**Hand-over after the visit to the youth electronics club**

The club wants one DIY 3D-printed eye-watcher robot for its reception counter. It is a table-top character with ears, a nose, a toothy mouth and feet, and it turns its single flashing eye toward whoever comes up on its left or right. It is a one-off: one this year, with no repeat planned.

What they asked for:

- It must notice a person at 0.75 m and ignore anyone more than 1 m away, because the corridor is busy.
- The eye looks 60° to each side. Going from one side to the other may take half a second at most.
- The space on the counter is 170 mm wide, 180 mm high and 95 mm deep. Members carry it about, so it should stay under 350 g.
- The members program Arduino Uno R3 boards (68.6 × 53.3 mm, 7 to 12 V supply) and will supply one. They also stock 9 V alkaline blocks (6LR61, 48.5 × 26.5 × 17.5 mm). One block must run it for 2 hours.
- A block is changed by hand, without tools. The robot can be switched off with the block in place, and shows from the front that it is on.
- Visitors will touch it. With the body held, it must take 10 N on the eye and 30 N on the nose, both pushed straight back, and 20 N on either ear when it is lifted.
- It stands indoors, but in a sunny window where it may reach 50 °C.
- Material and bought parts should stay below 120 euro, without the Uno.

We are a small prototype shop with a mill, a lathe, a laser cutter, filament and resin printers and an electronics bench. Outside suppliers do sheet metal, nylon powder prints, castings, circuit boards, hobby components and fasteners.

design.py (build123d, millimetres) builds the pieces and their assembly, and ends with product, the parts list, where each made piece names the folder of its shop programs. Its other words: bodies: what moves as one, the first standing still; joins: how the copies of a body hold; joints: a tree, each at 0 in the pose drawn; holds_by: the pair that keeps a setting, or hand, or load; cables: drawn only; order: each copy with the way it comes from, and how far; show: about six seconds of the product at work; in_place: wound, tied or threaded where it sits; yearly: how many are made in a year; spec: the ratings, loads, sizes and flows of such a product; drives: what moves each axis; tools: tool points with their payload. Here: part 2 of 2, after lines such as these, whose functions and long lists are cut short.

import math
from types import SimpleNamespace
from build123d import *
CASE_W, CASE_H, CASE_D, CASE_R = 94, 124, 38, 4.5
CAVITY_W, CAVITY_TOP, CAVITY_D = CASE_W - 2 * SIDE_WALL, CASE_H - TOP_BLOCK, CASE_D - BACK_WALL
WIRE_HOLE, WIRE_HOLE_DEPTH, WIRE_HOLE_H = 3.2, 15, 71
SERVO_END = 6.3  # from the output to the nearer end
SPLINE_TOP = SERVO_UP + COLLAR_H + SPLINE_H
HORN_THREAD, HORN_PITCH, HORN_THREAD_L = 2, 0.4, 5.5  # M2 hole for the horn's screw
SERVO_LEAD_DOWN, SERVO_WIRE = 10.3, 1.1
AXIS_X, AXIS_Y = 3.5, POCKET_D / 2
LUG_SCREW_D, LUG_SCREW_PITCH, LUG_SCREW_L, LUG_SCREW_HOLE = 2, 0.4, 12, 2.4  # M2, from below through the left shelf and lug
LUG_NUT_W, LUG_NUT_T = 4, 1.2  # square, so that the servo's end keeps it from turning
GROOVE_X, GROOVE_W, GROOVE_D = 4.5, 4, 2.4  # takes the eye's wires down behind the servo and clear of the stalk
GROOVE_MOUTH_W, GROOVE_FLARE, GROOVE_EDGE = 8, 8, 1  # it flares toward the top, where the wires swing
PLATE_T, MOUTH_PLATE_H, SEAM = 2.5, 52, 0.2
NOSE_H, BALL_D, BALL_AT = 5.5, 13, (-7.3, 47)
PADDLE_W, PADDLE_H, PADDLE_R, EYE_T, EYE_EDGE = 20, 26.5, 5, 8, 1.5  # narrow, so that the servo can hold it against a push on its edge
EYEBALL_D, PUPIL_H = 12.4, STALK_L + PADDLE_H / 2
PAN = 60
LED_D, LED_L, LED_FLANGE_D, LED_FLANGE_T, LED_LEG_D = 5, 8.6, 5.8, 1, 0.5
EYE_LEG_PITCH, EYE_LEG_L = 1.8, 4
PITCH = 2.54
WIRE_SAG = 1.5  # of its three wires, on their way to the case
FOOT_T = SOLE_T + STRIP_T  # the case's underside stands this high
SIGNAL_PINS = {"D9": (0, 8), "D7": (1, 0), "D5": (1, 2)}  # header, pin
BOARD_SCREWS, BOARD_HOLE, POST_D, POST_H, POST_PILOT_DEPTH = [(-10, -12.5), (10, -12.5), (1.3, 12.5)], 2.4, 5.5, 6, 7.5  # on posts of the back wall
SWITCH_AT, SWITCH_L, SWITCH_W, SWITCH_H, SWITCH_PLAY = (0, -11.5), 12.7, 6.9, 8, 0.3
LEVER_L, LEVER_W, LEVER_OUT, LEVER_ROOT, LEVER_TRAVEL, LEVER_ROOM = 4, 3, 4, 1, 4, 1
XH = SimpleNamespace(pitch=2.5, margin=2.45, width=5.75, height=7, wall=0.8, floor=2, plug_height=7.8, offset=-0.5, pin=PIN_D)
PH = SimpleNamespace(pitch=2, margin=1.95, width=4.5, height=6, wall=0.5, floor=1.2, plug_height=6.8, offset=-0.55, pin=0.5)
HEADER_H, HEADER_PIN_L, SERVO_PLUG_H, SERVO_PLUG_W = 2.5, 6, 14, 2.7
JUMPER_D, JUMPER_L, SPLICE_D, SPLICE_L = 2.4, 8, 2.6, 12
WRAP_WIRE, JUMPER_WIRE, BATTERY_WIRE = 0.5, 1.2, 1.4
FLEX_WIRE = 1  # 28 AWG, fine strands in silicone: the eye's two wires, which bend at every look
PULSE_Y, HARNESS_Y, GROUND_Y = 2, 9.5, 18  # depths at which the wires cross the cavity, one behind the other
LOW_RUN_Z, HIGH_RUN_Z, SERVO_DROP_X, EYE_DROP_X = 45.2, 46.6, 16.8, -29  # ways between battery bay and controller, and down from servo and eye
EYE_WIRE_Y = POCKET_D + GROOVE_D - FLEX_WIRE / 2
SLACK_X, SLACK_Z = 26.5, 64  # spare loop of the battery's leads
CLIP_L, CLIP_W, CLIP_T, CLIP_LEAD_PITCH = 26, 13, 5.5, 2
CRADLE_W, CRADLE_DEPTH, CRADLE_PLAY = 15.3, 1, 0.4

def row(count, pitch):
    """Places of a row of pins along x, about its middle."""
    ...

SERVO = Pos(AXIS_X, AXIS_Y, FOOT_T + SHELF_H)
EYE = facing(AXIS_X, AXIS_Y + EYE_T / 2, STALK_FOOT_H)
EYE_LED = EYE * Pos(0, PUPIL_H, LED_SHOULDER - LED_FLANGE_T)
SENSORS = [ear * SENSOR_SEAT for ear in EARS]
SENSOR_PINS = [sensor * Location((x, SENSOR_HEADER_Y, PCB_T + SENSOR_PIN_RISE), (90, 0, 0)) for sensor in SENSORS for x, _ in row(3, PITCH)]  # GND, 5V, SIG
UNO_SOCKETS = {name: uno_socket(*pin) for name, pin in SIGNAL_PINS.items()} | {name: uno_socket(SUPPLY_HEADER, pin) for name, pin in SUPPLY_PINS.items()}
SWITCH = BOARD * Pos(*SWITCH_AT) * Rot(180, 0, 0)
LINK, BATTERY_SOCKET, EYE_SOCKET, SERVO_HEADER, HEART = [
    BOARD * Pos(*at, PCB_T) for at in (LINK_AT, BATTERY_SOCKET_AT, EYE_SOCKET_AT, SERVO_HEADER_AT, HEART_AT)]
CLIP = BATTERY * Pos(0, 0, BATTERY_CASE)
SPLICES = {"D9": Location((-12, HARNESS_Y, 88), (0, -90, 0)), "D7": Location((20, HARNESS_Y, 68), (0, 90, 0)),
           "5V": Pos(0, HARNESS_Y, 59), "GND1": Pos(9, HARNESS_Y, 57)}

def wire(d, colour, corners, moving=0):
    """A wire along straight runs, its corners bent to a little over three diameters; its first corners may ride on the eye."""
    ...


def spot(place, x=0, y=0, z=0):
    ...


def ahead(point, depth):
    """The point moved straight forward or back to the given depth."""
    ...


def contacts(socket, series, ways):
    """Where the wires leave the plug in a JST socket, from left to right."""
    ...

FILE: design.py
def jumper_end(name, depth=HARNESS_Y):
    top = spot(UNO_SOCKETS[name], z=JUMPER_L)
    return [top, ahead(top, depth)]


def sensor_wires():
    """Three wire-wrap wires from each sensor, through the side wall to their splices, and from there a jumper to the controller."""
    hole_z, wires = FOOT_T + WIRE_HOLE_H, []
    for k, (side, signal) in enumerate(((1, "D7"), (-1, "D9"))):
        for pin, (name, colour) in enumerate((("GND1", "blue"), ("5V", "red"), (signal, "blue"))):
            post, z = SENSOR_PINS[3 * k + pin], hole_z + side * (1 - pin) * 0.8
            wrap, mouth = spot(post, 0, -0.6, PITCH + 2), Vector(side * (CASE_W / 2 + 1.5), WIRE_HOLE_DEPTH, z)
            outside = [wrap, spot(post, 0, -2, PITCH + 2), (wrap + mouth) / 2 - (0, 0, WIRE_SAG), mouth]
            inside, offset = Vector(side * (CAVITY_W / 2 - 3), WIRE_HOLE_DEPTH, z), 0 if name == signal else side * 0.4
            end = [spot(SPLICES[name], offset, 0, SPLICE_L + 3), spot(SPLICES[name], offset, 0, SPLICE_L)]
            across = [] if name == signal else [Vector(end[0].X + side * 4, GROUND_Y if name == "GND1" else WIRE_HOLE_DEPTH, z)]
            wires.append(wire(WRAP_WIRE, colour, [*outside, inside, *across, *end]))
    for name, colour, lead in (("D9", "orange", 6), ("D7", "red", 5.8), ("5V", "red", 5), ("GND1", "black", 3)):
        wires.append(wire(JUMPER_WIRE, colour, [*jumper_end(name), spot(SPLICES[name], z=-lead), spot(SPLICES[name])]))
    return wires


def link_wires():
    """Servo pulse, ground and 9 V between the controller and the power board."""
    pulse, ground, supply = contacts(LINK, XH, 3)
    return [wire(JUMPER_WIRE, "white", [*jumper_end("D5", PULSE_Y), ahead(pulse, PULSE_Y) + (0, 0, 13), ahead(pulse, PULSE_Y), pulse]),
            wire(JUMPER_WIRE, "black", [*jumper_end("GND2"), (5, HARNESS_Y, HIGH_RUN_Z), (ground.X + 6, HARNESS_Y, HIGH_RUN_Z), ahead(ground, HARNESS_Y), ground]),
            wire(JUMPER_WIRE, "red", [*jumper_end("VIN", HARNESS_Y - 1), (8, HARNESS_Y - 1, LOW_RUN_Z), (supply.X + 6, HARNESS_Y - 1, LOW_RUN_Z),
                                      ahead(supply, HARNESS_Y), supply])]


def servo_wires():
    """The servo's flat lead, out through the lead bay and across to its plug."""
    wires = []
    for (offset, _), (x, _), colour in zip(row(3, SERVO_WIRE + 0.05), row(3, PITCH), ("black", "red", "white")):
        start, end = spot(SERVO, SERVO_END, offset, -SERVO_LEAD_DOWN), spot(SERVO_HEADER, x, 0, HEADER_H + SERVO_PLUG_H)
        down = Vector(SERVO_DROP_X, start.Y, start.Z)
        wires.append(wire(SERVO_WIRE, colour, [start, down, (down.X, start.Y, 82), (end.X, start.Y, 50), ahead(end, AXIS_Y), end]))
    return wires


def battery_wires():
    """The clip's leads: a spare loop above the clip, then across on top of the bay's ledge."""
    wires = []
    for (offset, _), end, colour in zip(row(2, CLIP_LEAD_PITCH), contacts(BATTERY_SOCKET, XH, 2), ("red", "black")):
        start = spot(CLIP, -CLIP_L / 2, offset, CLIP_T / 2)
        y = start.Y + CLIP_LEAD_PITCH
        loop = [start, (start.X, start.Y, SLACK_Z), (SLACK_X, start.Y, SLACK_Z), (SLACK_X, y, LOW_RUN_Z)]
        wires.append(wire(BATTERY_WIRE, colour, [*loop, (end.X + 9, y, LOW_RUN_Z), ahead(end, start.Y - 1), end]))
    return wires


def eye_wires():
    """From the lamp's legs out of the back of the paddle, in a slack bow down into the groove's mouth, and behind the servo to the power board."""
    wires, top = [], FOOT_T + CASE_H
    for k, (end, (offset, _), colour) in enumerate(zip(contacts(EYE_SOCKET, PH, 2), row(2, EYE_LEG_PITCH), ("red", "blue"))):
        leg, x, y = spot(EYE_LED, k * EYE_LEG_PITCH, 0, -EYE_LEG_L), GROOVE_X + offset, EYE_WIRE_Y
        bow = [leg, ahead(leg, y + 11), (x + 2, y, top + 2)]
        groove = [(x + 2, y, top - 2), (x, y, top - GROOVE_FLARE - 1), (x, y, 88 - k)]
        cavity = [(EYE_DROP_X + offset, y, 59 - k), (EYE_DROP_X + offset, y - 1.5 * (1 - k), end.Z), ahead(end, y - 1.5 * (1 - k)), end]
        wires.append(wire(FLEX_WIRE, colour, bow + groove + cavity, moving=2))
    return wires


def copies(piece, count, first=1):
    return [f"{piece}-{n}" for n in range(first, first + count)]


def ear_steps(n, side):
    """Ear n with its sensor screwed on, built aside and then glued to the case."""
    out = list(SENSORS[n - 1].z_axis.direction)
    sensor = [f"Sensor board-{n}", f"Sensor header-{n}", *copies("Sensor can", 2, 2 * n - 1), *copies("Sensor screen", 2, 2 * n - 1), *copies("Sensor pin", 3, 3 * n - 2)]
    return [{"group": f"ear {n}", "steps": [{"put": [f"Ear-{n}"]}, {"put": sensor, "from": out, "travel": 20}, {"put": [f"Sensor screw-{n}"], "from": out, "travel": 20}]},
            {"put": [f"@ear {n}"], "from": [side, 0, 0], "travel": 20}]


def from_front(*names):
    return {"put": list(names), "from": [0, -1, 0], "travel": 45}


GREEN, YELLOW, WHITE = "#69c823 plastic", "#d2aa23 plastic", "#efe4d6 plastic"
SERVO_UNIT = "hobby servo micro 9.5 g, Futaba S3103, plastic gears, 4.8 to 6 V, 0.12 N m"
SENSOR_UNIT = "ultrasonic distance sensor module, Parallax PING, 5 V 30 mA"
UNO_UNIT = "microcontroller board, Arduino Uno R3, 7 to 12 V"
SWITCH_UNIT = "slide switch SPDT, 12.7 x 6.9, 4 mm travel, lever 4, 3 A"
JUMPER_PINS = copies("Jumper pin", len(SIGNAL_PINS))
BOARD_PARTS = ["Heart LED-1", "Two-way socket-1", "Eye socket-1", "Link socket-1", "Servo header-1"]

product = {
    "name": "The eye-watcher robot",
    "yearly": 1,
    "pieces": {
        "Case": {"folder": "case", "material": "ABS", "finish": GREEN},
        "Eye stalk": {"folder": "eye_stalk", "material": "ABS", "finish": GREEN},
        "Ear": {"folder": "ear", "material": "ABS", "finish": GREEN},
        "Nose plate": {"folder": "nose_plate", "material": "ABS", "finish": YELLOW},
        "Mouth plate": {"folder": "mouth_plate", "material": "ABS", "finish": YELLOW},
        "Right foot": {"folder": "right_foot", "material": "ABS", "finish": WHITE},
        "Left foot": {"folder": "left_foot", "material": "ABS", "finish": WHITE},
        "Power board": {"folder": "power_board", "material": "FR4", "finish": "green plastic"},
        "Nose tape": {"bought": "self-adhesive aluminium foil tape 19 x 0.1", "material": "aluminium", "finish": "chrome", "grams": 0.35},
        "Mouth tape": {"bought": "self-adhesive aluminium foil tape 19 x 0.1", "material": "aluminium", "finish": "chrome", "grams": 0.25},
        "Foot strip": {"bought": "self-adhesive hook-and-loop strip 20 wide, loop half; the hook half sticks to the counter", "material": "PA6", "finish": "white plastic", "grams": 0.6},
        "Servo case": {"bought": SERVO_UNIT, "material": "PA6-GF30", "finish": "black plastic", "grams": 9},
        "Servo output": {"bought": SERVO_UNIT, "material": "acetal (POM)", "finish": "white plastic", "grams": 0.1,
                         "threads": [{"male": False, "d": HORN_THREAD, "pitch": HORN_PITCH, "from": [0, 0, SPLINE_TOP], "to": [0, 0, SPLINE_TOP - HORN_THREAD_L]}]},
        "Lug screw": {"bought": "ISO4762 M2x12"},
        "Lug nut": {"bought": "thin square nut DIN 562 M2", "material": "steel", "finish": "zinc steel", "grams": 0.12,
                    "threads": [{"male": False, "d": LUG_SCREW_D, "pitch": LUG_SCREW_PITCH, "from": [0, 0, 0], "to": [0, 0, LUG_NUT_T]}]},
        "Eye stud": {"bought": "ISO4026 M2x16"},
        "Lamp potting": {"bought": "hot-melt glue, EVA", "material": "EVA resin", "finish": "white plastic", "grams": 0.15},
        "Wire grip": {"bought": "self-adhesive foam strip 2 thick", "material": "foam", "finish": "black rubber", "grams": 0.01},
        "Eye LED": {"bought": "LED lamp 5 mm, self-flashing, seven colours, 3 V 20 mA", "material": "epoxy", "finish": "clear", "grams": 0.3},
        "Heart LED": {"bought": "LED lamp 5 mm, self-flashing, red, 2.2 V 20 mA", "material": "epoxy", "finish": "red plastic", "grams": 0.3},
        "Leg sleeve": {"bought": "heat-shrink sleeve 1.2 mm", "material": "polyolefin", "finish": "black rubber", "grams": 0.02},
        "Sensor board": {"bought": SENSOR_UNIT, "material": "FR4", "finish": "#14305e plastic", "grams": 4.2},
        "Sensor can": {"bought": SENSOR_UNIT, "material": "aluminium", "finish": "aluminium", "inside": "#26211c paint", "grams": 2.2},
        "Sensor screen": {"bought": SENSOR_UNIT, "material": "wire gauze", "finish": "#26211c paint", "grams": 0.05},
        "Sensor header": {"bought": SENSOR_UNIT, "material": "PBT-GF30", "finish": "black plastic", "grams": 0.1},
        "Sensor pin": {"bought": SENSOR_UNIT, "material": "brass", "finish": "nickel", "grams": 0.05},
        "Sensor screw": {"bought": "TAPPING 2.2x8", "finish": "nickel"},
        "Controller board": {"bought": UNO_UNIT, "material": "FR4", "finish": "#0b6f8f plastic", "grams": 11},
        "Controller headers": {"bought": UNO_UNIT, "material": "PBT-GF30", "finish": "black plastic", "grams": 9},
        "Controller shells": {"bought": UNO_UNIT, "material": "steel", "finish": "nickel", "grams": 5},
        "Controller pad": {"bought": "double-sided foam tape 25 x 2", "material": "foam", "finish": "white plastic", "grams": 0.4},
        "Board screw": {"bought": "TAPPING 2.2x8", "finish": "nickel"},
        "Switch body": {"bought": SWITCH_UNIT, "material": "zinc steel", "finish": "zinc steel", "grams": 1.54},
        "Switch lever": {"bought": SWITCH_UNIT, "material": "acetal (POM)", "finish": "black plastic", "grams": 0.3},
        "Supply plug": {"bought": "connector plug, pin strip 1x8 at 2.54 mm in a sleeve, 3 A", "material": "brass in PBT", "finish": "black plastic", "grams": 0.6},
        "Header key": {"bought": "polarising key for a 2.54 mm socket strip", "material": "PA6", "finish": "white plastic", "grams": 0.01},
        "Jumper pin": {"bought": "jumper wire plug pin 0.64 mm, 1 A", "material": "brass in PVC", "finish": "black plastic", "grams": 0.1},
        "Splice": {"bought": "solder splice connector in heat-shrink, 30 to 24 AWG", "material": "polyolefin", "finish": "black rubber", "grams": 0.1},
        "Two-way socket": {"bought": "board connector JST B2B-XH-A, 3 A", "material": "PA6", "finish": "white plastic", "grams": 0.25},
        "Two-way plug": {"bought": "connector plug JST XHP-2 with crimp contacts, 3 A", "material": "PA6", "finish": "white plastic", "grams": 0.2},
        "Eye socket": {"bought": "board connector JST B2B-PH-K-S, 2 A", "material": "PA6", "finish": "white plastic", "grams": 0.12},
        "Eye plug": {"bought": "connector plug JST PHR-2 with crimp contacts, 2 A", "material": "PA6", "finish": "white plastic", "grams": 0.12},
        "Link socket": {"bought": "board connector JST B3B-XH-A, 3 A", "material": "PA6", "finish": "white plastic", "grams": 0.35},
        "Link plug": {"bought": "connector plug JST XHP-3 with crimp contacts, 3 A", "material": "PA6", "finish": "white plastic", "grams": 0.3},
        "Servo header": {"bought": "board connector for a servo plug, 3 ways at 2.54 mm, polarised, 3 A", "material": "PBT-GF30", "finish": "black plastic", "grams": 0.15},
        "Servo plug": {"bought": "connector plug Futaba J, 3 ways, 3 A", "material": "PA6", "finish": "black plastic", "grams": 0.4},
        "Battery": {"bought": "9 V battery 6LR61 alkaline, 0.55 Ah", "material": "steel case with cells", "finish": "#25252a paint", "grams": 45},
        "Battery cushion": {"bought": "self-adhesive foam strip 10 x 8", "material": "foam", "finish": "black rubber", "grams": 0.2},
        "Battery clip": {"bought": "snap connector for a 9 V block, with two leads", "material": "PVC", "finish": "black plastic", "grams": 2.4},
    },
    "bodies": {"frame": [], "eye": ["Servo output-1", "Eye stud-1", "Eye stalk-1", "Eye LED-1", "Leg sleeve-1", "Leg sleeve-2", "Lamp potting-1"],
               "switch": ["Switch lever-1"]},
    "joins": [
        *[[piece, "Case-1", "glue"] for piece in ("Ear-1", "Ear-2", "Right foot-1", "Left foot-1")],  # cyanoacrylate
        # The tapes are self-adhesive and peel off by hand; that is how the plates come off for battery and servo
        *[[f"{half} tape-{n}", piece, "glue"] for half in ("Nose", "Mouth") for n in (1, 2) for piece in ("Case-1", f"{half} plate-1")],
        *[["Controller pad-1", piece, "glue"] for piece in ("Case-1", "Controller board-1")],  # self-adhesive
        ["Battery cushion-1", "Case-1", "glue"], ["Wire grip-1", "Servo case-1", "glue"],  # self-adhesive
        ["Foot strip-1", "Right foot-1", "glue"], ["Foot strip-2", "Left foot-1", "glue"],  # self-adhesive
        ["Eye stalk-1", "Servo output-1", "press"],  # the spline's teeth bite into the socket
        ["Eye stud-1", "Eye stalk-1", "glue"],  # cyanoacrylate, which also sets in the spline's grooves and keys the eye to them
        ["Eye LED-1", "Eye stalk-1", "press"],
        *[["Lamp potting-1", piece, "glue"] for piece in ("Eye stalk-1", "Eye LED-1")],
        ["Battery clip-1", "Battery-1", "press"],  # two press studs that snap on and off
        *[[sleeve, "Eye LED-1", "press"] for sleeve in copies("Leg sleeve", 2)],  # shrunk on with heat
        *[[part, "Controller board-1", "solder"] for part in ("Controller headers-1", "Controller shells-1")],
        *[[part, "Power board-1", "solder"] for part in (*BOARD_PARTS, "Switch body-1")],
        # Pins and plugs are held by their spring contacts and pull out by hand
        *[[pin, "Controller headers-1", "press"] for pin in (*JUMPER_PINS, "Supply plug-1", "Header key-1")],
        ["Two-way plug-1", "Two-way socket-1", "press"], ["Eye plug-1", "Eye socket-1", "press"],
        ["Link plug-1", "Link socket-1", "press"], ["Servo plug-1", "Servo header-1", "press"],
    ],
    "joints": [{"name": "pan", "type": "hinge", "on": "frame", "moves": "eye", "at": list(SERVO.position), "axis": [0, 0, 1], "range": [-PAN, PAN]},
               {"name": "power", "type": "slide", "on": "frame", "moves": "switch", "at": list(spot(SWITCH, z=SWITCH_H)), "axis": [-1, 0, 0],
                "range": [0, LEVER_TRAVEL], "holds_by": ["Switch body-1", "Switch lever-1"]}],  # worked by a finger: on at 0
    "drives": [{"joint": "pan", "by": ["Servo case-1", "Servo output-1"], "rated": 0.04, "peak": 0.12, "speed": 545, "brake": False}],
    "tools": [{"on": "Eye LED-1", "at": list(spot(EYE_LED, z=LED_L)), "payload_kg": 0}],  # the eye carries nothing but its lamp
    # 9 V rail: battery, 0.13 A at rest, up to 0.8 A as the servo starts, by the clip's leads to J1 of the power board, through a 0.75 A resettable fuse
    #   (behind which a diode shorts a clip held the wrong way round) and the 3 A slide switch, which cuts drive, controller and lamps alike.
    #   It feeds the eye lamp (680 ohms, J4, red and blue flex, 9 mA), the heartbeat lamp (470 ohms, the stock value for 480, on the board, 15 mA),
    #   each with a 4.7 V zener across it for its dark phases, and the two branches below.
    # Controller's Vin: 0.11 A by J2, the red link and the keyed supply plug, behind a Schottky diode and 2200 uF, which carry it through
    #   a servo start of 20 ms with 1 V of droop: from a battery run down to 7.5 V and 2.8 ohms its 5 V stays above 4.7 V.
    # 5 V servo rail: step-down regulator on the power board, 2 A, working from 3.8 V, with 220 uF; that same battery still gives the servo 4.8 V.
    #   The servo (0.7 A stalled) hangs on J3 by its own lead. Its driver and potentiometer are inside it; its pulses come from D5 by the white link and J2.
    # 5 V logic rail: the controller's own regulator, 2 x 30 mA to the sensors by the red wires; ground by blue ones.
    #   The right sensor's trigger and echo go to D7, the left one's to D9.
    "cables": [*sensor_wires(), *link_wires(), *servo_wires(), *battery_wires(), *eye_wires()],
    "order": [
        {"put": ["Case-1"]},
        *ear_steps(1, 1), *ear_steps(2, -1),
        from_front("Controller pad-1"),
        {"put": ["Battery cushion-1"], "path": [[0, 0, -2], [0, -45, 0]]},
        from_front("Controller board-1", "Controller headers-1", "Controller shells-1"),  # programmed first; later by its ICSP header, which faces the front
        {"group": "power board", "steps": [{"put": ["Power board-1"]}, from_front(*BOARD_PARTS),
                                           {"put": ["Switch body-1", "Switch lever-1"], "from": [0, 1, 0], "travel": 10}]},
        from_front("@power board"),
        from_front(*copies("Board screw", len(BOARD_SCREWS))),
        {"group": "lamp", "steps": [{"put": ["Eye LED-1"]}, {"put": copies("Leg sleeve", 2), "from": [0, 1, 0], "travel": 12}]},
        {"group": "eye", "steps": [{"put": ["Servo case-1", "Servo output-1"]}, {"put": ["Eye stud-1"], "from": [0, 0, 1], "travel": 10},
                                   {"put": ["Eye stalk-1"], "from": [0, 0, 1], "travel": 20},  # looking ahead, the servo held at the program's home of 65 degrees
                                   {"put": ["@lamp"], "from": [0, 1, 0], "travel": 25}, {"put": ["Lamp potting-1"], "in_place": "poured"},
                                   {"put": ["Wire grip-1"], "from": [0, 1, 0], "travel": 10}]},
        from_front("@eye"),  # with the eye's wires laid in their groove
        from_front("Lug nut-1"),
        {"put": ["Lug screw-1"], "from": [0, 0, -1], "travel": 15},  # the driver stands in the empty cavity, ahead of the battery bay
        from_front("Header key-1"), from_front("Supply plug-1"),
        *[from_front(pin) for pin in JUMPER_PINS],
        from_front(*copies("Splice", len(SPLICES))),
        from_front("Two-way plug-1", "Eye plug-1", "Link plug-1", "Servo plug-1"),
        {"group": "battery", "steps": [{"put": ["Battery-1"]}, {"put": ["Battery clip-1"], "from": [1, 0, 0], "travel": 10}]},
        {"put": ["@battery"], "path": [[0, 0, CRADLE_DEPTH], [0, -45, 0]]},
        from_front("Nose plate-1"),
        {"put": ["Nose tape-1"], "from": [1, -1, 0], "travel": 20}, {"put": ["Nose tape-2"], "from": [-1, -1, 0], "travel": 20},
        from_front("Mouth plate-1"),
        {"put": ["Mouth tape-1"], "from": [1, -1, 0], "travel": 20}, {"put": ["Mouth tape-2"], "from": [-1, -1, 0], "travel": 20},
        {"put": ["Right foot-1", "Left foot-1"], "from": [0, 0, -1], "travel": 15},
        {"put": copies("Foot strip", 2), "from": [0, 0, -1], "travel": 15},
    ],
    "show": [{"light": True, "seconds": 0.6},
             *[step for angle in (PAN, 0, -PAN, PAN, -PAN, 0) for step in ({"move": {"pan": angle}, "seconds": 0.4}, {"move": {"pan": angle}, "seconds": 0.5})]],
    "spec": {"grams": 293,
             "volts": 9, "run_hours": 2,  # at 0.14 A, with a look every few seconds, the alkaline block gives about 0.28 Ah before it sags too far
             "loads": [{"on": "Sensor can-1", "newtons": 20, "way": list(-SENSORS[0].z_axis.direction)},  # a hand that lifts it by its ears
                       {"on": "Nose plate-1", "newtons": 30, "way": [0, 1, 0], "at": [BALL_AT[0], -PLATE_T - NOSE_H - BALL_D / 2, FOOT_T + MOUTH_PLATE_H + SEAM + BALL_AT[1]]},
                       {"on": "Eye stalk-1", "newtons": 10, "way": [0, 1, 0], "at": list(spot(EYE, 0, PUPIL_H, EYE_T))}]},  # a finger on the nose, and on the eye
}
